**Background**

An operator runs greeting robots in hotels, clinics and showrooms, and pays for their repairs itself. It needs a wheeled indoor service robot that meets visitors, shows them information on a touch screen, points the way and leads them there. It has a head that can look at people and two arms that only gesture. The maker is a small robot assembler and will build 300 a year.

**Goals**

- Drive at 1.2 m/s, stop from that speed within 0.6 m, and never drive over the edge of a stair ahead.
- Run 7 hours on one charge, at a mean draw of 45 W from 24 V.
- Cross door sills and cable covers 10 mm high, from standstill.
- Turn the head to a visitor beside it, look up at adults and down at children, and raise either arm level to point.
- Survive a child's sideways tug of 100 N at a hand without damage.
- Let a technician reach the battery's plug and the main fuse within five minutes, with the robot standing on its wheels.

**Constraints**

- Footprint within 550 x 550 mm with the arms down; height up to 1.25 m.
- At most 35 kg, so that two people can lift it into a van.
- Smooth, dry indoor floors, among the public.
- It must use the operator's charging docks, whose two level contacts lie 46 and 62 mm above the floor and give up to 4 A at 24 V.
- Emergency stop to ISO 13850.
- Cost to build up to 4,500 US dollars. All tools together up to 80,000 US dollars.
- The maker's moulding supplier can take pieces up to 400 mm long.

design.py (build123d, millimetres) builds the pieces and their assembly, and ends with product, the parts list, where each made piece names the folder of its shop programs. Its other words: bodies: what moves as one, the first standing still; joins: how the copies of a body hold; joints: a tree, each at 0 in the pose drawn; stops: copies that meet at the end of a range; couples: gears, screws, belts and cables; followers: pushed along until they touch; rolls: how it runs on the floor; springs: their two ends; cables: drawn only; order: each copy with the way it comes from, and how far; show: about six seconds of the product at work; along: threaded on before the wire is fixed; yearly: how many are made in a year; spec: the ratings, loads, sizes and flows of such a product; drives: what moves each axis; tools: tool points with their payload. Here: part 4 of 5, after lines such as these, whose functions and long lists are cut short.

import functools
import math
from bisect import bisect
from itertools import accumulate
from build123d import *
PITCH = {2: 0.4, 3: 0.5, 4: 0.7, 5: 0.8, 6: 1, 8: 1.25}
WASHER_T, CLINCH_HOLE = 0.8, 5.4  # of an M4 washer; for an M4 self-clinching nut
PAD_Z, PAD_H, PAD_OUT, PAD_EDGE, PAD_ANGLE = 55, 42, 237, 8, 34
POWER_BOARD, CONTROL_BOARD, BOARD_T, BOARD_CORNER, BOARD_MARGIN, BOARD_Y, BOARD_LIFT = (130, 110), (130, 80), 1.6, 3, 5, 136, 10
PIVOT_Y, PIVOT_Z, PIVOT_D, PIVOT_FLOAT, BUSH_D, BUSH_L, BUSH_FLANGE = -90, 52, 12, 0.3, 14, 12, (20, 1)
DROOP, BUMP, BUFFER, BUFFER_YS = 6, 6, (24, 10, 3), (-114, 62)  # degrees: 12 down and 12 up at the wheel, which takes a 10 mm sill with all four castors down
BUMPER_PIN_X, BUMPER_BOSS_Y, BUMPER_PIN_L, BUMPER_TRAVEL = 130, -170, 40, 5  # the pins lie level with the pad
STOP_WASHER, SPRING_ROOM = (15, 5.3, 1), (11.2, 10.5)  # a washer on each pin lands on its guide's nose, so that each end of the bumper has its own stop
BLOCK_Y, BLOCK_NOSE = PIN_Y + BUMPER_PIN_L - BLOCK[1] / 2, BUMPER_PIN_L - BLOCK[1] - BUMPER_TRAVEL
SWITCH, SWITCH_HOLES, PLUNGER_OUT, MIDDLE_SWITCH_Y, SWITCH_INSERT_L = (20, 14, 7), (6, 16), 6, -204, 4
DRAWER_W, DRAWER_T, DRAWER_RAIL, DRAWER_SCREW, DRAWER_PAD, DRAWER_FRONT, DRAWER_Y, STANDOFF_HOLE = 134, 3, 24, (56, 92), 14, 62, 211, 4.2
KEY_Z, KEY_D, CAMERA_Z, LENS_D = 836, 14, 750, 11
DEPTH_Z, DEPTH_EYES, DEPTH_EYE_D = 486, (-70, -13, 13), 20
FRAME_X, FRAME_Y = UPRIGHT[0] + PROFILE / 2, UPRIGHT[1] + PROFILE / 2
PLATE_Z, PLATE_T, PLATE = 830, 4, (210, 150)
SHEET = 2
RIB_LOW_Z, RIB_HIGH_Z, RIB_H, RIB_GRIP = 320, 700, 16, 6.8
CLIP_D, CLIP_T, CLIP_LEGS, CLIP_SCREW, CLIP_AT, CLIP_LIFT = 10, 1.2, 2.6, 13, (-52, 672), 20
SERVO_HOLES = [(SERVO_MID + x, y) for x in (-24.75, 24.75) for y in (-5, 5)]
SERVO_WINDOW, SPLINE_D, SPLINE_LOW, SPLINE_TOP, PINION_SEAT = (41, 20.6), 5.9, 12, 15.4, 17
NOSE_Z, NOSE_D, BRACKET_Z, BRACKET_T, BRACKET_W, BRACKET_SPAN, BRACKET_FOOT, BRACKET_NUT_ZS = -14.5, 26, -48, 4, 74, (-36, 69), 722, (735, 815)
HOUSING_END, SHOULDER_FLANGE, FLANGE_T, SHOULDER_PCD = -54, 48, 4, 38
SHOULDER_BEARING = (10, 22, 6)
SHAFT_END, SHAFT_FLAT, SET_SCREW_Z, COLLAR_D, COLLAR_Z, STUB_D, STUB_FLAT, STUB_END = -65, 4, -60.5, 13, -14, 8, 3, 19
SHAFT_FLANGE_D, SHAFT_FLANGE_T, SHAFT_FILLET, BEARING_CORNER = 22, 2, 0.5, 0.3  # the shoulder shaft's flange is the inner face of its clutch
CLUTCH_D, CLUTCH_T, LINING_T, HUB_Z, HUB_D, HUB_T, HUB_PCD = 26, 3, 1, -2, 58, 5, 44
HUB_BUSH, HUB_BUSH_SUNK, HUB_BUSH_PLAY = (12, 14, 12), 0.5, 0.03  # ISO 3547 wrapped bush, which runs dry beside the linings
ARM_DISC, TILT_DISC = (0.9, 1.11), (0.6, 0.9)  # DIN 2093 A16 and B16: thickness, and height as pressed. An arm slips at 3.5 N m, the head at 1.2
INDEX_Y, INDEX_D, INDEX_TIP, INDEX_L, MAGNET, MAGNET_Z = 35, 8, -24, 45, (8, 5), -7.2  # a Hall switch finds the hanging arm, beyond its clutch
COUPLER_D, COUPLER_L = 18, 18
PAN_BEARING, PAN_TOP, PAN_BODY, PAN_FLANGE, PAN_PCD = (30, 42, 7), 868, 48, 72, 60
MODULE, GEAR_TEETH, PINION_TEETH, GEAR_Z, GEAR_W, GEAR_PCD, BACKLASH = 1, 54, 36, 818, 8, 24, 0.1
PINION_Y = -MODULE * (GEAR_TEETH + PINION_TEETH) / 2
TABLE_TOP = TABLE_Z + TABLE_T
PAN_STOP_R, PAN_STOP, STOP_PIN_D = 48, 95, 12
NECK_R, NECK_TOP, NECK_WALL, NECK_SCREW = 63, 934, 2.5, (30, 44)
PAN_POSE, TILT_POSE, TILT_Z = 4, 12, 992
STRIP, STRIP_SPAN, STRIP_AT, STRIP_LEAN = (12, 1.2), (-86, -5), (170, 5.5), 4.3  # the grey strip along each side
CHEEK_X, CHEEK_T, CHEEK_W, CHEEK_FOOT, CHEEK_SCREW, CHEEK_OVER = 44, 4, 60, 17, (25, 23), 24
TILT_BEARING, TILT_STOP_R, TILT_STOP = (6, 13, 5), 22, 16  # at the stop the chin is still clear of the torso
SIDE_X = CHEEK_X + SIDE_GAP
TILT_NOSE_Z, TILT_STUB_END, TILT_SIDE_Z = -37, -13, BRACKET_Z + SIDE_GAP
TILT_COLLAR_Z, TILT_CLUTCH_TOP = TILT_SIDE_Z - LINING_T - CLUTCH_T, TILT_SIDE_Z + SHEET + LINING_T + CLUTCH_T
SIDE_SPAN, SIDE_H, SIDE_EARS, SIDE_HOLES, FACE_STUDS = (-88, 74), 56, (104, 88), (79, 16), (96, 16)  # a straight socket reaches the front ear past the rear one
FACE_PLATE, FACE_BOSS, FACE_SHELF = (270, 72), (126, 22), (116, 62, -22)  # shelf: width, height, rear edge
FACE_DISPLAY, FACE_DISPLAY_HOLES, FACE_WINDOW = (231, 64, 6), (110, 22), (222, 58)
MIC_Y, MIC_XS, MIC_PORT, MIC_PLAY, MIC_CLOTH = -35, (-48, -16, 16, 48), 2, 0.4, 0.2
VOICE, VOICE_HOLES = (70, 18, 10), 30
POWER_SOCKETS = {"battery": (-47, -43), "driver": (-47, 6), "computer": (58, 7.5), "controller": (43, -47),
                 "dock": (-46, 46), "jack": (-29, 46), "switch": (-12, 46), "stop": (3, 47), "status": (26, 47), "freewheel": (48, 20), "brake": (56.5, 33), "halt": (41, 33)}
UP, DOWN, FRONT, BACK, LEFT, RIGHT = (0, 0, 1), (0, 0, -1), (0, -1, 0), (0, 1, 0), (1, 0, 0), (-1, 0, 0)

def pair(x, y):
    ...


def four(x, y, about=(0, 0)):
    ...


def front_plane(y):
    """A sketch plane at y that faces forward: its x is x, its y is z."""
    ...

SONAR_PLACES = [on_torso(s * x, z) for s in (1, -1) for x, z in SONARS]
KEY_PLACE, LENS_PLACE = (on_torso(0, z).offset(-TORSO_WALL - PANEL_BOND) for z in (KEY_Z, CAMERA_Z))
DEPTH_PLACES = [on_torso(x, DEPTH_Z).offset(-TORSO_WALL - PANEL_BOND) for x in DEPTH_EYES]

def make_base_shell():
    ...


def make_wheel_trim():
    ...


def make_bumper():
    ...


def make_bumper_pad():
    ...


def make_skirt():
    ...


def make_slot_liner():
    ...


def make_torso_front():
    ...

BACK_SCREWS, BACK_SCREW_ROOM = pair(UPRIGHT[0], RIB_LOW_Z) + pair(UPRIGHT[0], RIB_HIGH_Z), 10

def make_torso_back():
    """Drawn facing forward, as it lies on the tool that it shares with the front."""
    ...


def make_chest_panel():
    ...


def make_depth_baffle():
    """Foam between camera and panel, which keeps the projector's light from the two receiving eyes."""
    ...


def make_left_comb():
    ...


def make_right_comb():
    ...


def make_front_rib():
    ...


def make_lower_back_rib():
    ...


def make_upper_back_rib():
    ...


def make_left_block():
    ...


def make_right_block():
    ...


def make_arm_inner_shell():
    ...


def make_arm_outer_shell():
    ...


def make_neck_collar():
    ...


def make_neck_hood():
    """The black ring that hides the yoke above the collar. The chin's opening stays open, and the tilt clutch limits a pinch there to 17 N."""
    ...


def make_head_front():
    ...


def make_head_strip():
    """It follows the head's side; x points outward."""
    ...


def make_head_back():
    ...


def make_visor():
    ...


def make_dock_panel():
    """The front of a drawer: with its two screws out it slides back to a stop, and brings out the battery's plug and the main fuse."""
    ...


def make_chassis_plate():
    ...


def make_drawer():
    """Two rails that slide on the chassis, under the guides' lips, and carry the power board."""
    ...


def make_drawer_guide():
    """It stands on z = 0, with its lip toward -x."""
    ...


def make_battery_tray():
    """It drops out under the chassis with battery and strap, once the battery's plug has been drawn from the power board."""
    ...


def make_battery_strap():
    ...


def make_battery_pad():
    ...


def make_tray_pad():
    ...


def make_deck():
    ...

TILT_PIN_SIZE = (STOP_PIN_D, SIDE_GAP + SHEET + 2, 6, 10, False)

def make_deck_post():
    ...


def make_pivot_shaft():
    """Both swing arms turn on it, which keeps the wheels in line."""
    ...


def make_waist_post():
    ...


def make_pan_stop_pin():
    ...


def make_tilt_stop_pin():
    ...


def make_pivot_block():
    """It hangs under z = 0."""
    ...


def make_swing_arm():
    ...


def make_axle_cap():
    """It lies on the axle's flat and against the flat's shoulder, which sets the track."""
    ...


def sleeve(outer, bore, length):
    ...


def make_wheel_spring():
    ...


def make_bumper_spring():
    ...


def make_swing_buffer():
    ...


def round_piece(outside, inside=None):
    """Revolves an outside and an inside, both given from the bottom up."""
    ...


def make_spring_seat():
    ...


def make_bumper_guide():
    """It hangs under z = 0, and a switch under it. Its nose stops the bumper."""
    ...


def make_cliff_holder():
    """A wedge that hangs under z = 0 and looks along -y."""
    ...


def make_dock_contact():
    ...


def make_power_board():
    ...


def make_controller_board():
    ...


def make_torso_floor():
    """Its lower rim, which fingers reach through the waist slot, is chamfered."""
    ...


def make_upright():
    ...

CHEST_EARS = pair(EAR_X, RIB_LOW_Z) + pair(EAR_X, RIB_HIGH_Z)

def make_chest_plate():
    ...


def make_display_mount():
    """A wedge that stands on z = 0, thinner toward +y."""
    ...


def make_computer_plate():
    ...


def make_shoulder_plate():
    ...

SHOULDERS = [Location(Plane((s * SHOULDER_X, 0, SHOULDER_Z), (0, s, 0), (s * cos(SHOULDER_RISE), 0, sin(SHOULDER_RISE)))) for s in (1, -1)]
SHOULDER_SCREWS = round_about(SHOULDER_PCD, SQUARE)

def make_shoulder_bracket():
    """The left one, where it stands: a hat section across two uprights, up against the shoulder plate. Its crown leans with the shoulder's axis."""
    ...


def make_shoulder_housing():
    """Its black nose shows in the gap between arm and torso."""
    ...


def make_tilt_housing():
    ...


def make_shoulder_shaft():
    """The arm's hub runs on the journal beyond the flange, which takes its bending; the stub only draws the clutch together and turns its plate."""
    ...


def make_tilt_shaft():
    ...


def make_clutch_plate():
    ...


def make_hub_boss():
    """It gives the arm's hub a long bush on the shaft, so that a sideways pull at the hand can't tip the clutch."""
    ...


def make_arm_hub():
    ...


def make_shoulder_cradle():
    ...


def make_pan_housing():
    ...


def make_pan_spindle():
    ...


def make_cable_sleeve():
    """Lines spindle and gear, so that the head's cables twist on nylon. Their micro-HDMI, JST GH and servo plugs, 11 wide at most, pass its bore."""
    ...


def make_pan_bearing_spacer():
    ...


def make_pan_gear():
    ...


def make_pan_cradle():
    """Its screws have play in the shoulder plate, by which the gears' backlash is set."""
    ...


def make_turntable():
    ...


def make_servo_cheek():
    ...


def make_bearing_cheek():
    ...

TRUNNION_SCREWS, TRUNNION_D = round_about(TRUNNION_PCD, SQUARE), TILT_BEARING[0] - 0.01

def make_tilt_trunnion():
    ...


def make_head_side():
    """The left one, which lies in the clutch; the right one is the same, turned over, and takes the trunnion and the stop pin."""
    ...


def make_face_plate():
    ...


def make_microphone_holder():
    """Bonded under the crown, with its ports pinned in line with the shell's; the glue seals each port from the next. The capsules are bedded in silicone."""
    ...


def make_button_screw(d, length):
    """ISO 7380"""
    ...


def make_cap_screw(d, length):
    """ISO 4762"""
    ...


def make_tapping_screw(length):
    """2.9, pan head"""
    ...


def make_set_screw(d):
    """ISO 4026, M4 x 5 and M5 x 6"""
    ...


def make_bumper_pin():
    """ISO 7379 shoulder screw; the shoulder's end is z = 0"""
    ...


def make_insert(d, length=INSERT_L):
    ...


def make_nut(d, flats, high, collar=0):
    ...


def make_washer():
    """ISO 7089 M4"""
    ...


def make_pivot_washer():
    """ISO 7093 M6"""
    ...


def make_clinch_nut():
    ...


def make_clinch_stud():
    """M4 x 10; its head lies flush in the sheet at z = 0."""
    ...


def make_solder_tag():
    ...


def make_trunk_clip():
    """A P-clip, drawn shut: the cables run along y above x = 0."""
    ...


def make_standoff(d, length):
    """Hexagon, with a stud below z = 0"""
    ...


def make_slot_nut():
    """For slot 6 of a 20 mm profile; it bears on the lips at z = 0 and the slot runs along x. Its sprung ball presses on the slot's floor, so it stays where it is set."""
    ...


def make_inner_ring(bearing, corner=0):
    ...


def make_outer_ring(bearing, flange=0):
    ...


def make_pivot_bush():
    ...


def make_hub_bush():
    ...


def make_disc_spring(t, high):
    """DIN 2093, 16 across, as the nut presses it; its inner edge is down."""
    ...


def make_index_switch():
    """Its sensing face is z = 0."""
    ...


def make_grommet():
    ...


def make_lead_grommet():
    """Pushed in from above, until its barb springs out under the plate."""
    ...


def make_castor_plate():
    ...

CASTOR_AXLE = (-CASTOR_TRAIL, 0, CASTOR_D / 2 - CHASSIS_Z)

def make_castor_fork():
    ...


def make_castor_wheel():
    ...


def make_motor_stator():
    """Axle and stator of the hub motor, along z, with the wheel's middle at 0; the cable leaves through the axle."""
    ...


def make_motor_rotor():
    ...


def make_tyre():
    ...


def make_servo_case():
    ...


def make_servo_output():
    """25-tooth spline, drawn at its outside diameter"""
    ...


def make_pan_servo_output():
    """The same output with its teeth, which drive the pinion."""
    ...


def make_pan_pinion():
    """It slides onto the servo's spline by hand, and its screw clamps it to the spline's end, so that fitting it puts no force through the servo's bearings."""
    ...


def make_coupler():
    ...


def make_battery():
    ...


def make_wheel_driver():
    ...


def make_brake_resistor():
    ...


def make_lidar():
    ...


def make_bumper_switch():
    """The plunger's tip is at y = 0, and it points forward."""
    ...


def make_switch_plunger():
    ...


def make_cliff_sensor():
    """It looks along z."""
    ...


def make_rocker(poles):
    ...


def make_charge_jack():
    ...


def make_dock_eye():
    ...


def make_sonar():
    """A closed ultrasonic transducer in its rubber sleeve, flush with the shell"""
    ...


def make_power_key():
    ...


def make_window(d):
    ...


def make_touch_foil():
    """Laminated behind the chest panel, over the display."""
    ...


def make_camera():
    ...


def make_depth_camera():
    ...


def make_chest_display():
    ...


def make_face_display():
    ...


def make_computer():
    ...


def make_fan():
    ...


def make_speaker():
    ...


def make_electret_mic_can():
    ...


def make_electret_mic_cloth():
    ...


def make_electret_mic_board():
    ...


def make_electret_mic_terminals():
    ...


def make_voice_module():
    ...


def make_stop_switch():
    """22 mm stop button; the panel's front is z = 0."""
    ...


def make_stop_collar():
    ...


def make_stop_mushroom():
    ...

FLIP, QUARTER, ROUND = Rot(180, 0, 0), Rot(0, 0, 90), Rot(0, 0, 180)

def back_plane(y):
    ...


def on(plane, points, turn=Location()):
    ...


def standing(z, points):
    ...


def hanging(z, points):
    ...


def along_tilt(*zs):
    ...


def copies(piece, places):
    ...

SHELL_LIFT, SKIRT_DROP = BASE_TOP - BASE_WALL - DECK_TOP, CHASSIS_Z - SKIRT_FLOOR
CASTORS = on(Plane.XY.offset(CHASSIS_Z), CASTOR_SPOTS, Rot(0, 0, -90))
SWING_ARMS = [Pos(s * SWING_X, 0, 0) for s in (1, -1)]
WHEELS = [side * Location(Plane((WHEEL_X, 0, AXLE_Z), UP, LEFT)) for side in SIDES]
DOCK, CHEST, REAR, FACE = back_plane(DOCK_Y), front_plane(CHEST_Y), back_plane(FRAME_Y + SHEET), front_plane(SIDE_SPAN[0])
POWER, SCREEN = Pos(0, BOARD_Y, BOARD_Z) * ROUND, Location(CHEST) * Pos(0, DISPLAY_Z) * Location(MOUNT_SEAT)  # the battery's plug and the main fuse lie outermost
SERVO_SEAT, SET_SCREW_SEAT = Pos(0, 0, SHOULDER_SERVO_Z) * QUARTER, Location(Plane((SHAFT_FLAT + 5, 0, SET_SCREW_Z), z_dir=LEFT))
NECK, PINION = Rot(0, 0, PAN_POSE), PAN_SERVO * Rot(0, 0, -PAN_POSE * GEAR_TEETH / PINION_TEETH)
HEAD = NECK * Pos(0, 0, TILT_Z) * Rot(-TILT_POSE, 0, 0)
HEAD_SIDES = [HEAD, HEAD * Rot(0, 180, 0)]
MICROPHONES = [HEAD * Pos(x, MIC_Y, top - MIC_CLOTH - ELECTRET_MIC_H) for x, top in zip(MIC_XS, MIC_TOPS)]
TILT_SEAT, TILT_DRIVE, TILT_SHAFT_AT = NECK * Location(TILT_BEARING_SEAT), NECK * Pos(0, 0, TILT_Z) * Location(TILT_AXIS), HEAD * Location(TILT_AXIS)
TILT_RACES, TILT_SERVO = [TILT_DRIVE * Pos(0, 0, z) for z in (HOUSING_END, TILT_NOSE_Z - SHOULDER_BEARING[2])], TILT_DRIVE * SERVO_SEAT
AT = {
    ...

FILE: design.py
    "Neck collar": [NECK],
    "Collar washer": [NECK * at for at in standing(TABLE_TOP + NECK_WALL, four(*NECK_SCREW))],
    "Collar screw, nylon patch": [NECK * at for at in standing(TABLE_TOP + NECK_WALL + WASHER_T, four(*NECK_SCREW))],
    "Neck hood": [NECK],
    "Pan stop pin": [NECK * Pos(0, PAN_STOP_R, PLATE_Z - 1)],
    "Pan stop screw, thread lock": [NECK * Pos(0, PAN_STOP_R, TABLE_TOP)],
    "Servo cheek": [NECK],
    "Bearing cheek": [NECK],
    "Cheek screw, thread lock": [NECK * at for at in standing(TABLE_TOP + CHEEK_T, four(*CHEEK_SCREW))],
    "Tilt bearing outer ring": [TILT_SEAT * Pos(0, 0, 1 - TILT_BEARING[2])],
    "Tilt bearing inner ring": [TILT_SEAT * Pos(0, 0, 1 - TILT_BEARING[2])],
    "Tilt stop pin": [TILT_SEAT * Pos(TILT_STOP_R, 0, TILT_PIN_SIZE[1]) * FLIP],
    "Tilt stop screw, thread lock": [TILT_SEAT * Pos(TILT_STOP_R, 0, -CHEEK_T) * FLIP],
    "Tilt housing": [TILT_DRIVE],
    "Tilt drive bearing outer ring": TILT_RACES,
    "Tilt drive bearing inner ring": TILT_RACES,
    "Tilt cradle": [TILT_DRIVE],
    "Tilt cradle insert": [TILT_DRIVE * at for at in standing(BRACKET_Z - BRACKET_T, SHOULDER_SCREWS)],
    "Tilt housing screw": [TILT_DRIVE * at for at in standing(BRACKET_Z + FLANGE_T, SHOULDER_SCREWS)],
    "Tilt servo": [TILT_SERVO],
    "Tilt servo output": [TILT_SERVO],
    "Tilt servo screw": [TILT_SERVO * at for at in hanging(0, SERVO_HOLES)],
    # head
    "Tilt shaft": [TILT_SHAFT_AT],
    "Tilt coupler": [TILT_SHAFT_AT],
    "Tilt set screw, thread lock": [TILT_SHAFT_AT * SET_SCREW_SEAT],
    "Tilt clutch plate": along_tilt(TILT_COLLAR_Z, TILT_CLUTCH_TOP - CLUTCH_T),
    "Tilt clutch lining": along_tilt(TILT_SIDE_Z - LINING_T, TILT_SIDE_Z + SHEET),
    "Tilt disc spring": [TILT_SHAFT_AT * at for at in (Pos(0, 0, TILT_CLUTCH_TOP), Pos(0, 0, TILT_CLUTCH_TOP + 2 * TILT_DISC[1]) * FLIP)],
    "Tilt clutch nut": along_tilt(TILT_CLUTCH_TOP + 2 * TILT_DISC[1]),
    "Tilt trunnion": [HEAD * Location(Plane.YZ.offset(-SIDE_X))],
    "Head side": HEAD_SIDES,
    "Head side nut": [side * at for side in HEAD_SIDES for at in on(front_plane(SIDE_SPAN[1] - SHEET), four(*SIDE_HOLES)[1::2])],
    "Trunnion screw, thread lock": [HEAD_SIDES[1] * at for at in on(Plane.YZ.offset(SIDE_X + SHEET), TRUNNION_SCREWS)],
    "Face plate": [HEAD],
    "Face display": [HEAD * Location(FACE.offset(SHEET))],
    "Face display screw": [HEAD * at for at in on(FACE, four(*FACE_DISPLAY_HOLES), FLIP)],
    "Voice module": [HEAD * Pos(0, MIC_Y, FACE_SHELF[1])],
    "Voice module screw": [HEAD * at for at in hanging(FACE_SHELF[1] - SHEET, pair(VOICE_HOLES, MIC_Y))],
    "Microphone holder": [HEAD],
    "Microphone can": MICROPHONES,
    "Microphone cloth": MICROPHONES,
    "Microphone board": MICROPHONES,
    "Microphone terminals": MICROPHONES,
    "Face plate stud": [HEAD * at for at in on(FACE.offset(SHEET), four(*FACE_STUDS), FLIP)],
    "Face plate nut": [HEAD * at for at in on(FACE.offset(-SHEET), four(*FACE_STUDS), FLIP)],
    "Head front": [HEAD],
    "Visor": [HEAD],
    "Head strip": [HEAD * Pos(s * STRIP_AT[0], 0, STRIP_AT[1]) * Rot(0, 90 - s * (90 + STRIP_LEAN), 0) for s in (1, -1)],
    "Head front screw": [HEAD * at for at in on(FACE, four(*FACE_BOSS), FLIP)],
    "Head back": [HEAD],
    "Head back screw, nylon patch": [HEAD * at for at in on(back_plane(SIDE_SPAN[1] + 2.5), four(*SIDE_HOLES))],
    # torso covers
    "Torso front": [Location()],
    "Chest panel": [Location()],
    "Power key": [Location(KEY_PLACE)],
    "Camera window": [Location(LENS_PLACE)],
    "Depth window": [Location(place) for place in DEPTH_PLACES],
    "Touch foil": [Location()],
    "Range sensor": [Location(place) for place in SONAR_PLACES],
    "Front rib": [Location()],
    "Left block": [Location()],
    "Right block": [Location()],
    "Shell insert": on(front_plane(-FRAME_Y - SHEET), CHEST_EARS, FLIP),
    "Torso front screw": on(front_plane(-FRAME_Y), CHEST_EARS, FLIP),
    "Left comb": [Location(), ROUND],
    "Right comb": [Location(), ROUND],
    "Torso back": [ROUND],
    "Lower back rib": [ROUND],
    "Upper back rib": [ROUND],
    "Torso back screw": on(back_plane(FRAME_Y + RIB_GRIP), BACK_SCREWS),
}

if __name__ == "__main__":
    assembly = Compound(children=[
        *copies(make_chassis_plate(), AT["Chassis plate"]),  # Chassis plate
        *copies(make_castor_plate(), AT["Castor plate"]),  # Castor plate
        *copies(make_castor_fork(), AT["Castor fork"]),  # Castor fork
        *copies(make_castor_wheel(), AT["Castor wheel"]),  # Castor wheel
        *copies(make_button_screw(5, 8), AT["Castor screw, thread lock"]),  # Castor screw, thread lock
        *copies(make_deck_post(), AT["Deck post"]),  # Deck post
        *copies(make_button_screw(5, 16), AT["Post foot screw, thread lock"]),  # Post foot screw, thread lock
        *copies(make_pivot_block(), AT["Pivot block"]),  # Pivot block
        *copies(make_button_screw(5, 12), AT["Pivot block screw, thread lock"]),  # Pivot block screw, thread lock
        *copies(make_pivot_shaft(), AT["Pivot shaft"]),  # Pivot shaft
        *copies(make_set_screw(5), AT["Pivot set screw, thread lock"]),  # Pivot set screw, thread lock
        *copies(make_swing_buffer(), AT["Swing buffer"]),  # Swing buffer
        *copies(make_swing_arm(), AT["Swing arm"]),  # Swing arm
        *copies(make_pivot_bush(), AT["Pivot bush"]),  # Pivot bush
        *copies(make_pivot_washer(), AT["Pivot washer"]),  # Pivot washer
        *copies(make_button_screw(6, 16), AT["Pivot screw, thread lock"]),  # Pivot screw, thread lock
        *copies(make_motor_stator(), AT["Hub motor stator"]),  # Hub motor stator
        *copies(make_motor_rotor(), AT["Hub motor rotor"]),  # Hub motor rotor
        *copies(make_tyre(), AT["Tyre"]),  # Tyre
        *copies(make_axle_cap(), AT["Axle cap"]),  # Axle cap
        *copies(make_cap_screw(5, 20), AT["Axle cap screw, thread lock"]),  # Axle cap screw, thread lock
        *copies(make_spring_seat(), AT["Spring seat"]),  # Spring seat
        *copies(make_cap_screw(5, 40), AT["Spring seat screw, thread lock"]),  # Spring seat screw, thread lock
        *copies(make_wheel_spring(), AT["Wheel spring"]),  # Wheel spring
        *copies(make_bumper_guide(), AT["Bumper guide"]),  # Bumper guide
        *copies(make_button_screw(4, 10), AT["Bumper guide screw, thread lock"]),  # Bumper guide screw, thread lock
        *copies(make_insert(2, SWITCH_INSERT_L), AT["Switch insert"]),  # Switch insert
        *copies(make_bumper_switch(), AT["Bumper switch"]),  # Bumper switch
        *copies(make_switch_plunger(), AT["Switch plunger"]),  # Switch plunger
        *copies(make_cap_screw(2, 10), AT["Switch screw, thread lock"]),  # Switch screw, thread lock
        *copies(make_bumper(), AT["Bumper"]),  # Bumper
        *copies(make_bumper_pad(), AT["Bumper pad"]),  # Bumper pad
        *copies(make_insert(5), AT["Bumper insert"]),  # Bumper insert
        *copies(sleeve(*STOP_WASHER), AT["Bumper stop washer"]),  # Bumper stop washer
        *copies(make_bumper_spring(), AT["Bumper spring"]),  # Bumper spring
        *copies(make_bumper_pin(), AT["Bumper pin"]),  # Bumper pin
        *copies(make_cliff_holder(), AT["Cliff holder"]),  # Cliff holder
        *copies(make_tapping_screw(9.5), AT["Cliff holder screw"]),  # Cliff holder screw
        *copies(make_cliff_sensor(), AT["Cliff sensor"]),  # Cliff sensor
        *copies(make_tapping_screw(9.5), AT["Cliff sensor screw"]),  # Cliff sensor screw
        *copies(make_button_screw(3, 6), AT["Rear sensor screw, nylon patch"]),  # Rear sensor screw, nylon patch
        *copies(make_button_screw(3, 6), AT["Front sensor screw, nylon patch"]),  # Front sensor screw, nylon patch
        *copies(make_brake_resistor(), AT["Brake resistor"]),  # Brake resistor
        *copies(make_button_screw(4, 8), AT["Resistor screw, thread lock"]),  # Resistor screw, thread lock
        *copies(make_drawer_guide(), AT["Drawer guide"]),  # Drawer guide
        *copies(make_button_screw(4, 12), AT["Drawer guide screw, thread lock"]),  # Drawer guide screw, thread lock
        *copies(make_button_screw(4, 8), AT["Drawer stop screw, nylon patch"]),  # Drawer stop screw, nylon patch
        *copies(make_drawer(), AT["Drawer"]),  # Drawer
        *copies(sleeve(STANDOFF_HOLE, 3, BOARD_LIFT), AT["Drawer standoff"]),  # Drawer standoff

        *copies(make_tapping_screw(9.5), AT["Drawer screw"]),  # Drawer screw
        *copies(make_power_board(), AT["Power board"]),  # Power board
        *copies(make_button_screw(3, 6), AT["Power board screw"]),  # Power board screw
        *copies(make_standoff(3, BOARD_LIFT), AT["Board standoff"]),  # Board standoff
        *copies(make_nut(3, 5.5, 2.4), AT["Board standoff nut, thread lock"]),  # Board standoff nut, thread lock
        *copies(make_controller_board(), AT["Controller board"]),  # Controller board
        *copies(make_button_screw(3, 6), AT["Board screw"]),  # Board screw
        *copies(make_battery_tray(), AT["Battery tray"]),  # Battery tray
        *copies(make_button_screw(4, 6), AT["Tray screw, thread lock"]),  # Tray screw, thread lock
        *copies(make_clinch_nut(), AT["Tray nut"]),  # Tray nut
        *copies(make_tray_pad(), AT["Tray pad"]),  # Tray pad
        *copies(make_battery(), AT["Battery"]),  # Battery
        *copies(make_battery_pad(), AT["Battery pad"]),  # Battery pad
        *copies(make_battery_strap(), AT["Battery strap"]),  # Battery strap
        *copies(make_button_screw(4, 6), AT["Strap screw, thread lock"]),  # Strap screw, thread lock
        *copies(make_dock_panel(), AT["Dock panel"]),  # Dock panel
        *copies(make_dock_contact(), AT["Dock contact"]),  # Dock contact
        *copies(make_solder_tag(), AT["Solder tag"]),  # Solder tag
        *copies(make_button_screw(3, 8), AT["Contact screw"]),  # Contact screw
        *copies(make_rocker(1), AT["Main switch"]),  # Main switch
        *copies(make_rocker(2), AT["Freewheel switch"]),  # Freewheel switch
        *copies(make_charge_jack(), AT["Charge socket"]),  # Charge socket
        *copies(make_nut(8, 13, 4), AT["Charge socket nut"]),  # Charge socket nut
        *copies(make_dock_eye(), AT["Dock receiver"]),  # Dock receiver
        *copies(make_button_screw(4, 10), AT["Dock panel screw, nylon patch"]),  # Dock panel screw, nylon patch
        *copies(make_deck(), AT["Deck"]),  # Deck
        *copies(make_wheel_driver(), AT["Wheel driver"]),  # Wheel driver
        *copies(make_button_screw(4, 8), AT["Driver screw, thread lock"]),  # Driver screw, thread lock
        *copies(make_lidar(), AT["Lidar"]),  # Lidar
        *copies(make_button_screw(3, 8), AT["Lidar screw"]),  # Lidar screw
        *copies(make_grommet(), AT["Grommet"]),  # Grommet
        *copies(make_lead_grommet(), AT["Lead grommet"]),  # Lead grommet
        *copies(make_waist_post(), AT["Waist post"]),  # Waist post
        *copies(make_button_screw(6, 16), AT["Waist foot screw, thread lock"]),  # Waist foot screw, thread lock
        *copies(make_standoff(4, SHELL_LIFT), AT["Shell standoff"]),  # Shell standoff
        *copies(make_button_screw(5, 16), AT["Deck screw, thread lock"]),  # Deck screw, thread lock
        *copies(make_standoff(4, SKIRT_DROP), AT["Skirt standoff"]),  # Skirt standoff
        *copies(make_skirt(), AT["Skirt"]),  # Skirt
        *copies(make_washer(), AT["Skirt washer"]),  # Skirt washer
        *copies(make_button_screw(4, 8), AT["Skirt screw, nylon patch"]),  # Skirt screw, nylon patch
        *copies(make_base_shell(), AT["Base shell"]),  # Base shell
        *copies(make_wheel_trim(), AT["Wheel trim"]),  # Wheel trim
        *copies(make_washer(), AT["Base shell washer"]),  # Base shell washer
        *copies(make_button_screw(4, 8), AT["Base shell screw, nylon patch"]),  # Base shell screw, nylon patch
        *copies(make_slot_liner(), AT["Slot liner"]),  # Slot liner
        *copies(make_washer(), AT["Liner washer"]),  # Liner washer
        *copies(make_button_screw(4, 10), AT["Liner screw, nylon patch"]),  # Liner screw, nylon patch
        *copies(make_torso_floor(), AT["Torso floor"]),  # Torso floor
        *copies(make_upright(), AT["Upright"]),  # Upright
        *copies(make_button_screw(5, 16), AT["Upright foot screw, thread lock"]),  # Upright foot screw, thread lock
        *copies(make_speaker(), AT["Speaker"]),  # Speaker
        *copies(make_button_screw(3, 6), AT["Speaker screw"]),  # Speaker screw
        *copies(make_button_screw(6, 16), AT["Waist screw, thread lock"]),  # Waist screw, thread lock
        *copies(make_slot_nut(), AT["Slot nut"]),  # Slot nut
        *copies(make_chest_plate(), AT["Chest plate"]),  # Chest plate
        *copies(make_chest_display(), AT["Chest display"]),  # Chest display
        *copies(make_display_mount(), AT["Display mount"]),  # Display mount
        *copies(make_button_screw(3, 8), AT["Display screw"]),  # Display screw
        *copies(make_tapping_screw(9.5), AT["Display mount screw"]),  # Display mount screw
        *copies(make_depth_camera(), AT["Depth camera"]),  # Depth camera
        *copies(make_depth_baffle(), AT["Depth baffle"]),  # Depth baffle
        *copies(make_camera(), AT["Camera"]),  # Camera
        *copies(make_button_screw(3, 6), AT["Chest unit screw"]),  # Chest unit screw
        *copies(make_washer(), AT["Chest plate washer"]),  # Chest plate washer
        *copies(make_button_screw(4, 8), AT["Chest plate screw, thread lock"]),  # Chest plate screw, thread lock
        *copies(make_computer_plate(), AT["Computer plate"]),  # Computer plate
        *copies(make_computer(), AT["Computer"]),  # Computer
        *copies(make_button_screw(3, 6), AT["Computer screw"]),  # Computer screw
        *copies(make_fan(), AT["Fan"]),  # Fan
        *copies(make_clinch_nut(), AT["Fan nut"]),  # Fan nut
        *copies(make_button_screw(4, 20), AT["Fan screw, thread lock"]),  # Fan screw, thread lock
        *copies(make_standoff(4, CLIP_LIFT), AT["Clip standoff"]),  # Clip standoff
        *copies(make_nut(4, 7, 3.2, 1.8), AT["Clip nut"]),  # Clip nut
        *copies(make_trunk_clip(), AT["Trunk clip"]),  # Trunk clip
        *copies(make_washer(), AT["Clip washer"]),  # Clip washer
        *copies(make_button_screw(4, 8), AT["Clip screw"]),  # Clip screw
        *copies(make_washer(), AT["Computer plate washer"]),  # Computer plate washer
        *copies(make_button_screw(4, 8), AT["Computer plate screw, thread lock"]),  # Computer plate screw, thread lock
        *copies(make_shoulder_plate(), AT["Shoulder plate"]),  # Shoulder plate
        *copies(make_stop_switch(), AT["Stop switch"]),  # Stop switch
        *copies(make_stop_collar(), AT["Stop button collar"]),  # Stop button collar
        *copies(make_stop_mushroom(), AT["Stop button head"]),  # Stop button head
        *copies(make_button_screw(5, 16), AT["Upright screw, thread lock"]),  # Upright screw, thread lock
        *copies(make_shoulder_bracket(), AT["Shoulder bracket"]),  # Shoulder bracket
        *copies(make_washer(), AT["Bracket washer"]),  # Bracket washer
        *copies(make_button_screw(4, 10), AT["Bracket screw, thread lock"]),  # Bracket screw, thread lock
        *copies(make_shoulder_housing(), AT["Shoulder housing"]),  # Shoulder housing
        *copies(make_outer_ring(SHOULDER_BEARING), AT["Shoulder bearing outer ring"]),  # Shoulder bearing outer ring
        *copies(make_inner_ring(SHOULDER_BEARING, BEARING_CORNER), AT["Shoulder bearing inner ring"]),  # Shoulder bearing inner ring
        *copies(make_shoulder_cradle(), AT["Shoulder cradle"]),  # Shoulder cradle
        *copies(make_insert(4), AT["Cradle insert"]),  # Cradle insert
        *copies(make_button_screw(4, 16), AT["Shoulder housing screw"]),  # Shoulder housing screw
        *copies(make_shoulder_shaft(), AT["Shoulder shaft"]),  # Shoulder shaft
        *copies(make_coupler(), AT["Servo coupler"]),  # Servo coupler
        *copies(make_set_screw(4), AT["Coupler set screw, thread lock"]),  # Coupler set screw, thread lock
        *copies(make_servo_case(), AT["Shoulder servo"]),  # Shoulder servo
        *copies(make_servo_output(), AT["Shoulder servo output"]),  # Shoulder servo output
        *copies(make_tapping_screw(9.5), AT["Shoulder servo screw"]),  # Shoulder servo screw
        *copies(make_clutch_plate(), AT["Clutch plate"]),  # Clutch plate
        *copies(sleeve(CLUTCH_D, STUB_D + 0.2, LINING_T), AT["Clutch lining"]),  # Clutch lining
        *copies(sleeve(SHAFT_FLANGE_D, HUB_BUSH[0] + 2 * SHAFT_FILLET, LINING_T), AT["Inner clutch lining"]),  # Inner clutch lining
        *copies(make_arm_hub(), AT["Arm hub"]),  # Arm hub
        *copies(make_hub_boss(), AT["Hub boss"]),  # Hub boss
        *copies(make_hub_bush(), AT["Hub bush"]),  # Hub bush
        *copies(make_button_screw(3, 10), AT["Hub boss screw, thread lock"]),  # Hub boss screw, thread lock
        *copies(make_disc_spring(*ARM_DISC), AT["Disc spring"]),  # Disc spring
        *copies(make_nut(8, 13, 6.8, 2.4), AT["Clutch nut"]),  # Clutch nut
        *copies(make_index_switch(), AT["Index switch"]),  # Index switch
        *copies(make_nut(8, 13, 4), AT["Index switch nut"]),  # Index switch nut
        *copies(make_arm_inner_shell(), AT["Arm inner shell"]),  # Arm inner shell
        *copies(round_piece([(MAGNET[0], 0), MAGNET]), AT["Index magnet"]),  # Index magnet
        *copies(make_tapping_screw(13), AT["Arm hub screw"]),  # Arm hub screw
        *copies(make_arm_outer_shell(), AT["Arm outer shell"]),  # Arm outer shell
        *copies(make_tapping_screw(9.5), AT["Arm screw"]),  # Arm screw
        *copies(make_pan_housing(), AT["Pan housing"]),  # Pan housing
        *copies(make_outer_ring(PAN_BEARING), AT["Pan bearing outer ring"]),  # Pan bearing outer ring
        *copies(make_inner_ring(PAN_BEARING), AT["Pan bearing inner ring"]),  # Pan bearing inner ring
        *copies(make_pan_bearing_spacer(), AT["Pan bearing spacer"]),  # Pan bearing spacer
        *copies(make_button_screw(4, 8), AT["Pan housing screw, thread lock"]),  # Pan housing screw, thread lock
        *copies(make_pan_spindle(), AT["Pan spindle"]),  # Pan spindle
        *copies(make_pan_gear(), AT["Pan gear"]),  # Pan gear
        *copies(make_button_screw(3, 10), AT["Pan gear screw, thread lock"]),  # Pan gear screw, thread lock
        *copies(make_cable_sleeve(), AT["Cable sleeve"]),  # Cable sleeve
        *copies(make_pan_cradle(), AT["Pan cradle"]),  # Pan cradle
        *copies(make_servo_case(), AT["Pan servo"]),  # Pan servo
        *copies(make_pan_servo_output(), AT["Pan servo output"]),  # Pan servo output
        *copies(make_tapping_screw(9.5), AT["Pan servo screw"]),  # Pan servo screw
        *copies(make_pan_pinion(), AT["Pan pinion"]),  # Pan pinion
        *copies(make_button_screw(3, 6), AT["Pinion screw, thread lock"]),  # Pinion screw, thread lock
        *copies(make_tapping_screw(13), AT["Pan cradle screw"]),  # Pan cradle screw
        *copies(make_turntable(), AT["Turntable"]),  # Turntable
        *copies(make_button_screw(3, 8), AT["Turntable screw, thread lock"]),  # Turntable screw, thread lock
        *copies(make_neck_collar(), AT["Neck collar"]),  # Neck collar
        *copies(make_washer(), AT["Collar washer"]),  # Collar washer
        *copies(make_button_screw(4, 8), AT["Collar screw, nylon patch"]),  # Collar screw, nylon patch
        *copies(make_neck_hood(), AT["Neck hood"]),  # Neck hood
        *copies(make_pan_stop_pin(), AT["Pan stop pin"]),  # Pan stop pin
        *copies(make_button_screw(6, 12), AT["Pan stop screw, thread lock"]),  # Pan stop screw, thread lock
        *copies(make_servo_cheek(), AT["Servo cheek"]),  # Servo cheek
        *copies(make_bearing_cheek(), AT["Bearing cheek"]),  # Bearing cheek
        *copies(make_button_screw(4, 8), AT["Cheek screw, thread lock"]),  # Cheek screw, thread lock
        *copies(make_outer_ring(TILT_BEARING, 15), AT["Tilt bearing outer ring"]),  # Tilt bearing outer ring
        *copies(make_inner_ring(TILT_BEARING), AT["Tilt bearing inner ring"]),  # Tilt bearing inner ring
        *copies(make_tilt_stop_pin(), AT["Tilt stop pin"]),  # Tilt stop pin
        *copies(make_button_screw(6, 12), AT["Tilt stop screw, thread lock"]),  # Tilt stop screw, thread lock
        *copies(make_tilt_housing(), AT["Tilt housing"]),  # Tilt housing
        *copies(make_outer_ring(SHOULDER_BEARING), AT["Tilt drive bearing outer ring"]),  # Tilt drive bearing outer ring
        *copies(make_inner_ring(SHOULDER_BEARING), AT["Tilt drive bearing inner ring"]),  # Tilt drive bearing inner ring
        *copies(make_shoulder_cradle(), AT["Tilt cradle"]),  # Tilt cradle
        *copies(make_insert(4), AT["Tilt cradle insert"]),  # Tilt cradle insert
        *copies(make_button_screw(4, 16), AT["Tilt housing screw"]),  # Tilt housing screw
        *copies(make_servo_case(), AT["Tilt servo"]),  # Tilt servo
        *copies(make_servo_output(), AT["Tilt servo output"]),  # Tilt servo output
        *copies(make_tapping_screw(9.5), AT["Tilt servo screw"]),  # Tilt servo screw
        *copies(make_tilt_shaft(), AT["Tilt shaft"]),  # Tilt shaft
        *copies(make_coupler(), AT["Tilt coupler"]),  # Tilt coupler
        *copies(make_set_screw(4), AT["Tilt set screw, thread lock"]),  # Tilt set screw, thread lock
        *copies(make_clutch_plate(), AT["Tilt clutch plate"]),  # Tilt clutch plate
        *copies(sleeve(CLUTCH_D, STUB_D + 0.2, LINING_T), AT["Tilt clutch lining"]),  # Tilt clutch lining
        *copies(make_disc_spring(*TILT_DISC), AT["Tilt disc spring"]),  # Tilt disc spring
        *copies(make_nut(8, 13, 6.8, 2.4), AT["Tilt clutch nut"]),  # Tilt clutch nut
        *copies(make_tilt_trunnion(), AT["Tilt trunnion"]),  # Tilt trunnion
        *copies(make_head_side(), AT["Head side"]),  # Head side
        *copies(make_clinch_nut(), AT["Head side nut"]),  # Head side nut
        *copies(make_button_screw(3, 6), AT["Trunnion screw, thread lock"]),  # Trunnion screw, thread lock
        *copies(make_face_plate(), AT["Face plate"]),  # Face plate
        *copies(make_face_display(), AT["Face display"]),  # Face display
        *copies(make_button_screw(3, 6), AT["Face display screw"]),  # Face display screw
        *copies(make_voice_module(), AT["Voice module"]),  # Voice module
        *copies(make_button_screw(3, 6), AT["Voice module screw"]),  # Voice module screw
        *copies(make_microphone_holder(), AT["Microphone holder"]),  # Microphone holder
        *copies(make_electret_mic_can(), AT["Microphone can"]),  # Microphone can
        *copies(make_electret_mic_cloth(), AT["Microphone cloth"]),  # Microphone cloth
        *copies(make_electret_mic_board(), AT["Microphone board"]),  # Microphone board
        *copies(make_electret_mic_terminals(), AT["Microphone terminals"]),  # Microphone terminals
        *copies(make_clinch_stud(), AT["Face plate stud"]),  # Face plate stud
        *copies(make_nut(4, 7, 3.2, 1.8), AT["Face plate nut"]),  # Face plate nut
        *copies(make_head_front(), AT["Head front"]),  # Head front
        *copies(make_visor(), AT["Visor"]),  # Visor
        *copies(make_head_strip(), AT["Head strip"]),  # Head strip
        *copies(make_tapping_screw(9.5), AT["Head front screw"]),  # Head front screw
        *copies(make_head_back(), AT["Head back"]),  # Head back
        *copies(make_button_screw(4, 8), AT["Head back screw, nylon patch"]),  # Head back screw, nylon patch
        *copies(make_torso_front(), AT["Torso front"]),  # Torso front
        *copies(make_chest_panel(), AT["Chest panel"]),  # Chest panel
        *copies(make_power_key(), AT["Power key"]),  # Power key
        *copies(make_window(LENS_D), AT["Camera window"]),  # Camera window
        *copies(make_window(DEPTH_EYE_D), AT["Depth window"]),  # Depth window
        *copies(make_touch_foil(), AT["Touch foil"]),  # Touch foil
        *copies(make_sonar(), AT["Range sensor"]),  # Range sensor
        *copies(make_front_rib(), AT["Front rib"]),  # Front rib
        *copies(make_left_block(), AT["Left block"]),  # Left block
        *copies(make_right_block(), AT["Right block"]),  # Right block
        *copies(make_insert(4), AT["Shell insert"]),  # Shell insert
        *copies(make_button_screw(4, 10), AT["Torso front screw"]),  # Torso front screw
        *copies(make_left_comb(), AT["Left comb"]),  # Left comb
        *copies(make_right_comb(), AT["Right comb"]),  # Right comb
        *copies(make_torso_back(), AT["Torso back"]),  # Torso back
        *copies(make_lower_back_rib(), AT["Lower back rib"]),  # Lower back rib
        *copies(make_upper_back_rib(), AT["Upper back rib"]),  # Upper back rib
        *copies(make_button_screw(4, 12), AT["Torso back screw"]),  # Torso back screw
    ])


# ---------------------------------------------------------------- the product

YELLOW, SMOKED, BLACK_AL = "#f2e21a paint", "#0d0f1a smoked acrylic", "black anodised aluminium"
STEEL, STAINLESS, PLATE_AL, BAR, ACETAL = "mild steel S235", "stainless steel 303", "aluminium 5052-H32", "aluminium 6061-T6", "acetal (POM)"
MOTOR_UNIT = "brushless hub motor 140 mm, 24 V 100 W, 3.5 N m rated, 8 N m peak, with Hall sensors and 1024-line encoder, tyre of soft non-marking natural rubber"
SERVO_UNIT = "bus servo 40 x 20 x 40, 12 V, steel gears, magnetic encoder, 2 N m rated, 6 N m at 3 A stalled"
CASTOR_UNIT = "swivel castor, top plate 60 x 60, 50 x 20 rubber, 40 kg"
SWITCH_UNIT = "plunger switch with 5 mm overtravel, 30 V 1 A"
STOP_UNIT = "emergency stop button 22 mm, 2 NC"
MICROPHONE_UNIT, MICROPHONE_PARTS = "electret microphone capsule 6 x 2.7, solder pads, -42 dB", ("Microphone can", "Microphone cloth", "Microphone board", "Microphone terminals")
PAN_BEARING_UNIT, TILT_BEARING_UNIT = "thin section bearing 30 x 42 x 7, radial, 2.9 kN", "flanged ball bearing F686, 6 x 13 x 5"


def made(folder, material, finish, **more):
    return {"folder": folder, "material": material, "finish": finish, **more}


def screw(name, **more):
    return {"bought": name, **more}


def unit(name, material, finish, grams, threads=None, **more):
    return {"bought": name, "material": material, "finish": finish, "grams": grams, **({"threads": threads} if threads else {}), **more}


def male(d, low, high, pitch=None):
    return [{"male": True, "d": d, "pitch": pitch or PITCH[d], "from": [0, 0, low], "to": [0, 0, high]}]


def female(d, points, low, high, pitch=None):
    return [{"male": False, "d": d, "pitch": pitch or PITCH[d], "from": [*p, low], "to": [*p, high]} for p in points]


SPLINE_THREAD = female(3, [(0, 0)], SPLINE_TOP - 6, SPLINE_TOP)
COUPLER = unit("servo coupler, 25-tooth spline to 10 mm shaft", "aluminium", "aluminium", 7, [{"male": False, "d": 4, "pitch": PITCH[4], "from": [5, 0, SET_SCREW_Z], "to": [COUPLER_D / 2, 0, SET_SCREW_Z]}])
LINING = unit("friction washer 26 x 8.2 x 1", "phenolic laminate", "brown", 1)


def each(*names):
    """All copies of these pieces; a name with a number is that copy."""
    return [c for n in names for c in ([f"{n}-{k + 1}" for k in range(len(AT[n]))] if n in AT else [n])]


def half(i, *names):
    """The left (0) or right (1) half of these pieces' copies."""
    return [c for n in names for c in each(n)[i * len(AT[n]) // 2:(i + 1) * len(AT[n]) // 2]]


def place(copy):
    name, _, k = copy.rpartition("-")
    return AT[name][int(k) - 1]


def spot(at, point=(0, 0, 0)):
    return [round(v, 3) for v in (at * Pos(*point)).position]


def way(at, direction=UP):
    return [round(v, 6) for v in (at * Pos(*direction)).position - at.position]


def put(names, direction=UP, travel=40):
    return {"put": each(*([names] if isinstance(names, str) else names)), "from": list(direction), "travel": travel}


def drive(*names, travel=35):
    """Screws and inserts go in along their own axes."""
    ways = {}
    for copy in each(*names):
        ways.setdefault(tuple(way(place(copy))), []).append(copy)
    return [put(group, direction, travel) for direction, group in ways.items()]


def group(name, first, *steps):
    return {"group": name, "steps": [{"put": each(first)}, *steps]}


def drive_steps(i):
    mine, out = functools.partial(half, i), (LEFT, RIGHT)[i]
    return [group(f"swing arm {i + 1}", *mine("Swing arm"), *drive(*mine("Pivot bush"))), put(f"@swing arm {i + 1}", out, 90), put(mine("Pivot washer"), out), *drive(*mine("Pivot screw, thread lock")),
            put(mine("Hub motor stator", "Hub motor rotor", "Tyre"), UP, 160), put(mine("Axle cap")), *drive(*mine("Axle cap screw, thread lock")),
            put(f"Spring seat-{i + 1}"), *drive(f"Spring seat screw, thread lock-{i + 1}", travel=50), put(mine("Wheel spring"))]


def switch_steps(k):
    return [put([f"Bumper switch-{k}", f"Switch plunger-{k}"], DOWN), *drive(*each("Switch screw, thread lock")[2 * k - 2:2 * k])]


def guide_group(i):
    return group(f"guide {i + 1}", *half(i, "Bumper guide"), *drive(*half(i, "Switch insert")), *switch_steps(2 * i + 1))


def cliff_group(k):
    return group(f"cliff {k}", f"Cliff holder-{k}", *drive(f"Cliff sensor-{k}"), *drive(*each("Cliff sensor screw")[2 * k - 2:2 * k]))


def tilt_steps():
    out, back = way(NECK, LEFT), way(NECK, RIGHT)
    rings = list(zip(each("Tilt drive bearing outer ring"), each("Tilt drive bearing inner ring")))
    stack = ["Tilt clutch plate-1", "Tilt clutch lining-1", "@side 1", "Tilt clutch lining-2", "Tilt clutch plate-2", *each("Tilt disc spring", "Tilt clutch nut")]
    return [group("tilt cradle", "Tilt cradle", *drive("Tilt cradle insert")),
            group("tilt drive", "Tilt housing", put(rings[0], back), put(rings[1], out), put("Servo cheek", back), put("@tilt cradle", back), *drive("Tilt housing screw"),
                  put("Tilt shaft", out, 60), put("Tilt coupler", back), *drive("Tilt set screw, thread lock"), put(["Tilt servo", "Tilt servo output"], back), *drive("Tilt servo screw")),
            put("@tilt drive", UP, 80), *drive("Cheek screw, thread lock"),
            *[group(f"side {i + 1}", *half(i, "Head side"), *drive(*half(i, "Head side nut"))) for i in (0, 1)],
            *[put(c, out) for c in stack], put("Tilt trunnion", back), put("@side 2", back), *drive("Trunnion screw, thread lock")]


def shoulder_steps(i):
    mine, out, back = functools.partial(half, i), way(SHOULDERS[i]), way(SHOULDERS[i], DOWN)
    outer, inner = mine("Shoulder bearing outer ring"), mine("Shoulder bearing inner ring")
    stack = [*mine("Inner clutch lining"), f"@hub {i + 1}", *mine("Clutch lining", "Clutch plate", "Disc spring", "Clutch nut")]
    return [group(f"hub {i + 1}", *mine("Hub boss"), put(mine("Hub bush"), out), put(mine("Arm hub"), out), *drive(*mine("Hub boss screw, thread lock"))),
            group(f"arm {i + 1}", *mine("Shoulder shaft"), *[put(c, out) for c in stack], put(mine("Arm inner shell"), back, 90), *drive(*mine("Arm hub screw")),
                  put(mine("Index magnet"), out), put(mine("Arm outer shell"), out), *drive(*mine("Arm screw"))),
            group(f"cradle {i + 1}", *mine("Shoulder cradle"), *drive(*mine("Cradle insert"))),
            group(f"shoulder {i + 1}", *mine("Shoulder housing"), put([outer[0], inner[0]], back), put([outer[1], inner[1]], out),
                  put(mine("Shoulder bracket"), back), put(f"@cradle {i + 1}", back), *drive(*mine("Shoulder housing screw")),
                  put(mine("Index switch"), out, 50), *drive(*mine("Index switch nut")), put(f"@arm {i + 1}", out, 80),
                  put(mine("Servo coupler"), back), *drive(*mine("Coupler set screw, thread lock")), put(mine("Shoulder servo", "Shoulder servo output"), back), *drive(*mine("Shoulder servo screw")))]


ORDER = [
    {"put": each("Chassis plate")}, put(["Lead grommet", "Brake resistor", "Drawer guide"]), *drive("Resistor screw, thread lock", "Drawer guide screw, thread lock"),
    *[put(parts, DOWN, 80) for parts in zip(*(each(n) for n in ("Castor plate", "Castor fork", "Castor wheel")))], *drive("Castor screw, thread lock", travel=70),
    put("Deck post"), *drive("Post foot screw, thread lock"), put("Swing buffer", DOWN),
    group("pivot", "Pivot shaft", put("Pivot block-1", RIGHT, 60), put("Pivot block-2", LEFT, 60)), put("@pivot", DOWN, 80), *drive("Pivot block screw, thread lock", "Pivot set screw, thread lock"),
    *drive_steps(0), *drive_steps(1), put(each("Cliff sensor")[3:], DOWN), *drive("Rear sensor screw, nylon patch", "Front sensor screw, nylon patch"), *switch_steps(2), guide_group(0), guide_group(1),
    group("bumper", "Bumper", put("Bumper pad", FRONT), *drive("Bumper insert"), put("Bumper stop washer", BACK), put("Bumper spring", BACK), put("@guide 1", BACK), put("@guide 2", BACK), *drive("Bumper pin", travel=55)),
    put("@bumper", FRONT, 120), *drive("Bumper guide screw, thread lock"),
    group("deck", "Deck", put("Wheel driver", DOWN), *drive("Driver screw, thread lock"), put(["Lidar", "Waist post", "Grommet-1"]), *drive("Lidar screw", "Waist foot screw, thread lock", "Shell standoff"),
          put(each("Spring seat")[2:], DOWN), *drive(*each("Spring seat screw, thread lock")[2:], travel=50)),
    put("@deck", UP, 60), *drive("Deck screw, thread lock", "Skirt standoff"),
    group("base shell", "Base shell", *drive("Wheel trim")), put("@base shell", UP, 240), put("Base shell washer"), *drive("Base shell screw, nylon patch"),
    put("Slot liner", UP, 60), put("Liner washer"), *drive("Liner screw, nylon patch"),
    *[cliff_group(k) for k in (1, 2, 3)],
    group("frame", "Torso floor", put(["Upright", "Speaker", "Grommet-2"]), *[put(f"@cliff {k}", DOWN) for k in (1, 2, 3)], *drive("Upright foot screw, thread lock", "Speaker screw", "Cliff holder screw")),
    put("@frame"), *drive("Waist screw, thread lock"),
    put("Slot nut", UP, 530),
    group("display", "Chest display", put("Display mount", way(SCREEN, DOWN)), *drive("Display screw")),
    group("chest", "Chest plate", put("@display", FRONT), put(["Depth camera", "Camera"], FRONT), *drive("Display mount screw", "Chest unit screw"), put("Depth baffle", FRONT)), put("@chest", FRONT),
    put("Chest plate washer", FRONT), *drive("Chest plate screw, thread lock"),
    group("computer", "Computer plate", *drive("Fan nut"), put("Computer", FRONT), put("Fan", BACK), *drive("Computer screw", "Fan screw, thread lock", "Clip standoff", "Board standoff"),
          *drive("Clip nut", "Board standoff nut, thread lock"), put(["Trunk clip", "Controller board"], BACK), put("Clip washer", BACK), *drive("Clip screw", "Board screw")),
    put("@computer", BACK, 80), put("Computer plate washer", BACK), *drive("Computer plate screw, thread lock"),
    *shoulder_steps(0), *shoulder_steps(1),
    group("pan drive", "Pan cradle", put(["Pan servo", "Pan servo output"], UP, 60), *drive("Pan servo screw"), put("Pan pinion"), *drive("Pinion screw, thread lock")),
    group("pan bearing", "Pan housing", put(["Pan bearing outer ring-1", "Pan bearing inner ring-1"], DOWN), put("Pan bearing spacer"),
          put(["Pan bearing outer ring-2", "Pan bearing inner ring-2"])),
    group("top", "Shoulder plate", put("@pan bearing"), *drive("Pan housing screw, thread lock"), put("Pan spindle", UP, 60), put("Pan gear", DOWN), *drive("Pan gear screw, thread lock"), put("Cable sleeve", UP, 70),
          put("@pan drive", DOWN), *drive("Pan cradle screw"), put("Stop switch", FRONT, 20), put("Stop button collar", BACK), put("Stop button head", BACK)),
    put("@top", UP, 120), *drive("Upright screw, thread lock"),
    put("@shoulder 1", LEFT, 90), put("@shoulder 2", RIGHT, 90), *drive("Bracket washer"), *drive("Bracket screw, thread lock"),
    put("Pan stop pin", UP, 60), put("Turntable"), *drive("Turntable screw, thread lock", "Pan stop screw, thread lock"),
    put("Neck collar"), put("Collar washer", UP, 60), *drive("Collar screw, nylon patch"), put("Neck hood"),
    group("bearing cheek", "Bearing cheek", put(["Tilt bearing outer ring", "Tilt bearing inner ring"], way(NECK, RIGHT)), put("Tilt stop pin", way(NECK, RIGHT)), *drive("Tilt stop screw, thread lock")),
    put("@bearing cheek", UP, 60), *tilt_steps(),
    group("face", "Face plate", put("Face plate stud", way(HEAD, FRONT)), put("Face display", way(HEAD, FRONT)), put("Voice module", way(HEAD)),
          *drive("Face display screw", "Voice module screw", travel=15)),
    put("@face", way(HEAD, FRONT), 80), *drive("Face plate nut"),
    group("panel", "Chest panel", *drive("Power key", "Camera window", "Depth window"), put("Touch foil", BACK)),
    group("front shell", "Torso front", put("@panel", BACK, 160),  # ribs, blocks and combs are bonded in a fixture that takes the shell by its trimmed edges
          put(["Front rib", "Left block", "Right block"], BACK, 160), put(["Left comb-1", "Right comb-1"], BACK), *drive("Shell insert", "Range sensor")),
    put("@front shell", FRONT, 200), *drive("Torso front screw"),
    group("back shell", "Torso back", put(["Lower back rib", "Upper back rib"], FRONT, 160), put(["Left comb-2", "Right comb-2"], FRONT)), put("@back shell", BACK, 200), *drive("Torso back screw", travel=95),
    group("microphones", "Microphone holder", *[put(parts, way(HEAD, DOWN)) for parts in zip(*map(each, MICROPHONE_PARTS))]),
    group("face shell", "Head front", put("@microphones", way(HEAD, DOWN)), put("Visor", way(HEAD, FRONT)), put("Head strip-1", way(HEAD, LEFT)), put("Head strip-2", way(HEAD, RIGHT))),
    put("@face shell", way(HEAD, FRONT), 130), *drive("Head front screw"),
    put("Head back", way(HEAD, BACK), 140), *drive("Head back screw, nylon patch", travel=60),
    group("drawer", "Drawer", put("Drawer standoff", DOWN)),
    group("dock", "Dock panel", put(["Dock contact", "Main switch", "Freewheel switch", "Charge socket", "Dock receiver"], BACK), put("Solder tag", FRONT), *drive("Contact screw", "Charge socket nut"),
          put("@drawer", FRONT), *drive("Drawer screw"), put("Power board"), *drive("Power board screw")),
    put("@dock", BACK, 160), *drive("Drawer stop screw, nylon patch"),
    group("strap", "Battery strap", put("Battery pad", DOWN, 70)),  # the battery goes in last, from below, with the robot on a stand, and is plugged in with the drawer at its stop
    group("battery", "Battery tray", *drive("Tray nut", "Tray pad"), put("Battery", UP, 120), put("@strap", UP, 70), *drive("Strap screw, thread lock")),
    put("@battery", DOWN, 150), *drive("Tray screw, thread lock", travel=70), put("Skirt", DOWN, 80), put("Skirt washer", DOWN), *drive("Skirt screw, nylon patch", "Dock panel screw, nylon patch"),
]

HANDS = ("left", "right")
BODIES = {"base": each("Chassis plate"),
          "bumper": each("Bumper", "Bumper pad", "Bumper insert", "Bumper stop washer", "Bumper pin"),
          "pan pinion": each("Pan servo output", "Pan pinion", "Pinion screw, thread lock"),
          "neck": each("Pan bearing inner ring", "Pan bearing spacer", "Pan spindle", "Pan gear", "Pan gear screw, thread lock", "Cable sleeve", "Turntable", "Turntable screw, thread lock", "Neck collar", "Collar washer", "Collar screw, nylon patch", "Neck hood", "Pan stop pin",
                       "Pan stop screw, thread lock", "Servo cheek", "Bearing cheek", "Cheek screw, thread lock", "Tilt bearing outer ring", "Tilt stop pin", "Tilt stop screw, thread lock",
                       "Tilt housing", "Tilt drive bearing outer ring", "Tilt cradle", "Tilt cradle insert", "Tilt housing screw", "Tilt servo", "Tilt servo screw"),
          "head": each("Tilt servo output", "Tilt drive bearing inner ring", "Tilt shaft", "Tilt coupler", "Tilt set screw, thread lock", "Tilt clutch plate", "Tilt clutch lining", "Tilt disc spring", "Tilt clutch nut",
                       "Tilt bearing inner ring", "Tilt trunnion", "Head side", "Head side nut", "Trunnion screw, thread lock", "Face plate", "Face display", "Face display screw",
                       "Voice module", "Voice module screw", "Microphone holder", *MICROPHONE_PARTS, "Face plate stud", "Face plate nut", "Head front", "Visor", "Head strip", "Head front screw", "Head back", "Head back screw, nylon patch")}
JOINTS = [{"name": "bumper", "type": "slide", "on": "base", "moves": "bumper", "at": [0, BLOCK_Y, PAD_Z], "axis": BACK, "range": [0, BUMPER_TRAVEL]},
          {"name": "head pan", "type": "hinge", "on": "base", "moves": "neck", "at": [0, 0, PAN_TOP], "axis": UP, "range": [-90 - PAN_POSE, 90 - PAN_POSE]},
          {"name": "pan pinion", "type": "hinge", "on": "base", "moves": "pan pinion", "at": [0, PINION_Y, GEAR_Z], "axis": UP},
          {"name": "head tilt", "type": "hinge", "on": "neck", "moves": "head", "at": [0, 0, TILT_Z], "axis": way(NECK, LEFT), "range": [TILT_POSE - 15, TILT_POSE + 15]}]
STOPS = [{"joint": "bumper", "at": 0, "between": ["Bumper pin-2", "Bumper guide-1"]}, {"joint": "bumper", "at": BUMPER_TRAVEL, "between": ["Bumper stop washer-2", "Bumper guide-1"]}]
# The shoulder servos are limited to 2.4 N m, the tilt servo to 1, so each stays under its clutch's slip. The head's stop pins lie just beyond its ranges.
# After a slip the head finds its zero again on the tilt stop pin, and an arm by turning until its magnet passes the index switch.
DRIVES = [{"joint": "head pan", "by": each("Pan servo", "Pan servo output"), "rated": 2, "peak": 4, "speed": 60},
          {"joint": "head tilt", "by": each("Tilt servo", "Tilt servo output"), "rated": 1, "peak": 1, "speed": 40}]
for i, hand in enumerate(HANDS):
    BODIES[f"{hand} swing arm"] = [*half(i, "Swing arm", "Pivot bush", "Hub motor stator", "Axle cap", "Axle cap screw, thread lock"), f"Spring seat-{i + 1}", f"Spring seat screw, thread lock-{i + 1}"]
    BODIES[f"{hand} wheel"] = half(i, "Hub motor rotor", "Tyre")
    BODIES[f"{hand} arm"] = half(i, "Shoulder bearing inner ring", "Shoulder shaft", "Servo coupler", "Coupler set screw, thread lock", "Shoulder servo output", "Clutch plate", "Clutch lining",
                                 "Inner clutch lining", "Hub boss", "Hub bush", "Hub boss screw, thread lock",
                                 "Arm hub", "Disc spring", "Clutch nut", "Arm inner shell", "Index magnet", "Arm hub screw", "Arm outer shell", "Arm screw")
    JOINTS += [{"name": f"{hand} suspension", "type": "hinge", "on": "base", "moves": f"{hand} swing arm", "at": spot(SWING_ARMS[i], (0, PIVOT_Y, PIVOT_Z)), "axis": LEFT,
                "range": [-DROOP, BUMP], "holds_by": "load"},  # the spring presses the wheel onto the floor, which sets its height
               {"name": f"{hand} wheel", "type": "hinge", "on": f"{hand} swing arm", "moves": f"{hand} wheel", "at": spot(WHEELS[i]), "axis": LEFT},
               {"name": f"{hand} shoulder", "type": "hinge", "on": "base", "moves": f"{hand} arm", "at": spot(SHOULDERS[i], (0, 0, NOSE_Z)),
                "axis": way(SHOULDERS[i], UP if i else DOWN), "range": [-30, 90]}]
    STOPS += [{"joint": f"{hand} suspension", "at": end, "between": [f"Swing arm-{i + 1}", buffer]} for end, buffer in zip((-DROOP, BUMP), half(i, "Swing buffer"))]
    DRIVES += [{"joint": f"{hand} wheel", "by": half(i, "Hub motor stator", "Hub motor rotor"), "rated": 3.5, "peak": 8, "speed": 984},
               {"joint": f"{hand} shoulder", "by": half(i, "Shoulder servo", "Shoulder servo output"), "rated": 2, "peak": 2.4, "speed": 60}]

for k, at in enumerate(CASTORS, 1):
    BODIES[f"castor fork {k}"], BODIES[f"castor wheel {k}"] = [f"Castor fork-{k}"], [f"Castor wheel-{k}"]
    JOINTS += [{"name": f"castor swivel {k}", "type": "hinge", "on": "base", "moves": f"castor fork {k}", "at": spot(at), "axis": UP},
               {"name": f"castor wheel {k}", "type": "hinge", "on": f"castor fork {k}", "moves": f"castor wheel {k}", "at": spot(at, CASTOR_AXLE), "axis": LEFT}]
for k, at in enumerate(AT["Switch plunger"], 1):
    BODIES[f"plunger {k}"] = [f"Switch plunger-{k}"]
    JOINTS.append({"name": f"switch {k}", "type": "slide", "on": "base", "moves": f"plunger {k}", "at": spot(at, (0, PLUNGER_OUT, SWITCH[2] / 2)), "axis": BACK, "range": [0, BUMPER_TRAVEL]})


def joined(how, name, *others):
    """Shares the copies of a piece out evenly among the copies that they are joined to."""
    own, others = each(name), each(*others)
    return [[copy, others[k * len(others) // len(own)], how] for k, copy in enumerate(own)]


JOINS = [*joined("press", "Pivot bush", "Swing arm"), *joined("glue", "Swing buffer", "Chassis plate"), *joined("press", "Switch insert", "Bumper guide"),
         *joined("glue", "Bumper pad", "Bumper"), *joined("press", "Bumper insert", "Bumper"), *joined("glue", "Battery pad", "Battery strap"),
         *joined("glue", "Tray pad", "Battery tray"), *joined("snap", "Main switch", "Dock panel"), *joined("snap", "Freewheel switch", "Dock panel"),
         *joined("glue", "Dock receiver", "Dock panel"), *joined("glue", "Wheel trim", "Base shell"),
         *joined("glue", "Shoulder bearing outer ring", "Shoulder housing"), *joined("press", "Cradle insert", "Shoulder cradle"), *joined("press", "Hub bush", "Hub boss"),
         *joined("press", "Shoulder servo output", "Servo coupler"), *joined("glue", "Pan bearing outer ring", "Pan housing"),
         *joined("glue", "Tilt bearing outer ring", "Bearing cheek"), *joined("glue", "Index magnet", "Arm inner shell"),
         *joined("glue", "Tilt drive bearing outer ring", "Tilt housing"), *joined("press", "Tilt cradle insert", "Tilt cradle"), *joined("press", "Tilt servo output", "Tilt coupler"),
         *joined("glue", "Microphone can", "Microphone holder"), *joined("glue", "Microphone holder", "Head front"), *joined("glue", "Head strip", "Head front"), *joined("glue", "Depth baffle", "Depth camera"),
         *joined("glue", "Cable sleeve", "Pan spindle"), *joined("glue", "Neck hood", "Neck collar"), *joined("glue", "Visor", "Head front"),
         *[j for n in ("Power key", "Camera window", "Depth window", "Touch foil") for j in joined("glue", n, "Chest panel")],
         *[j for n in ("Left comb", "Right comb") for j in joined("glue", n, "Torso front", "Torso back")],
         *[j for n in ("Chest panel", "Range sensor", "Front rib", "Left block", "Right block") for j in joined("glue", n, "Torso front")],
         *joined("press", "Shell insert", "Front rib", "Front rib", "Right block", "Left block"),
         *joined("press", "Drawer standoff", "Drawer"), *joined("press", "Tray nut", "Battery tray"), *joined("press", "Fan nut", "Computer plate"), *joined("press", "Head side nut", "Head side"), *joined("press", "Face plate stud", "Face plate"),
         *joined("glue", "Lower back rib", "Torso back"), *joined("glue", "Upper back rib", "Torso back")]


def cable(d, colour, *stations):
    """Each station is a point and a direction on the base, or has its body's name before them."""
    stations = [s if isinstance(s[0], str) else ("base", *s) for s in stations]
    return {"d": d, "finish": f"{colour} rubber", "through": [[body, [round(v, 1) for v in p], [round(v, 3) for v in Vector(*to).normalized()]] for body, p, to in stations]}


def socket(name, pin=0):
    """On the power board; pin is a lead's distance from the socket's middle."""
    x, y = POWER_SOCKETS[name]
    return spot(POWER, (x + pin, y, BOARD_T + 1))


def drawer_loop(start, s, k):
    """Up from the power board and round its left (1) or right (-1), with the slack that lets the drawer right off the chassis."""
    x, y, _ = start
    return [(start, UP), (((x + s * 112) / 2, max(y, 160), 132 + k / 2), (s, 0.2 * (y < 160), 0.1)), ((s * (130 + 0.7 * k), 118, 138 + k), FRONT),
            ((s * (116 + k), 48, 144 + k), (-s, -0.8, 0)), ((s * 60, 35, 148 + k), (-s, -0.2, 0))]


def over_board(x, end):
    """From the dock panel along the power board, clear of the battery's plug and the main fuse, and down into a socket."""
    return [((x, 172, 117), FRONT), (((x + end[0]) / 2, end[1] + 26, 119), (end[0] - x, -45, 0)), (end, DOWN)]
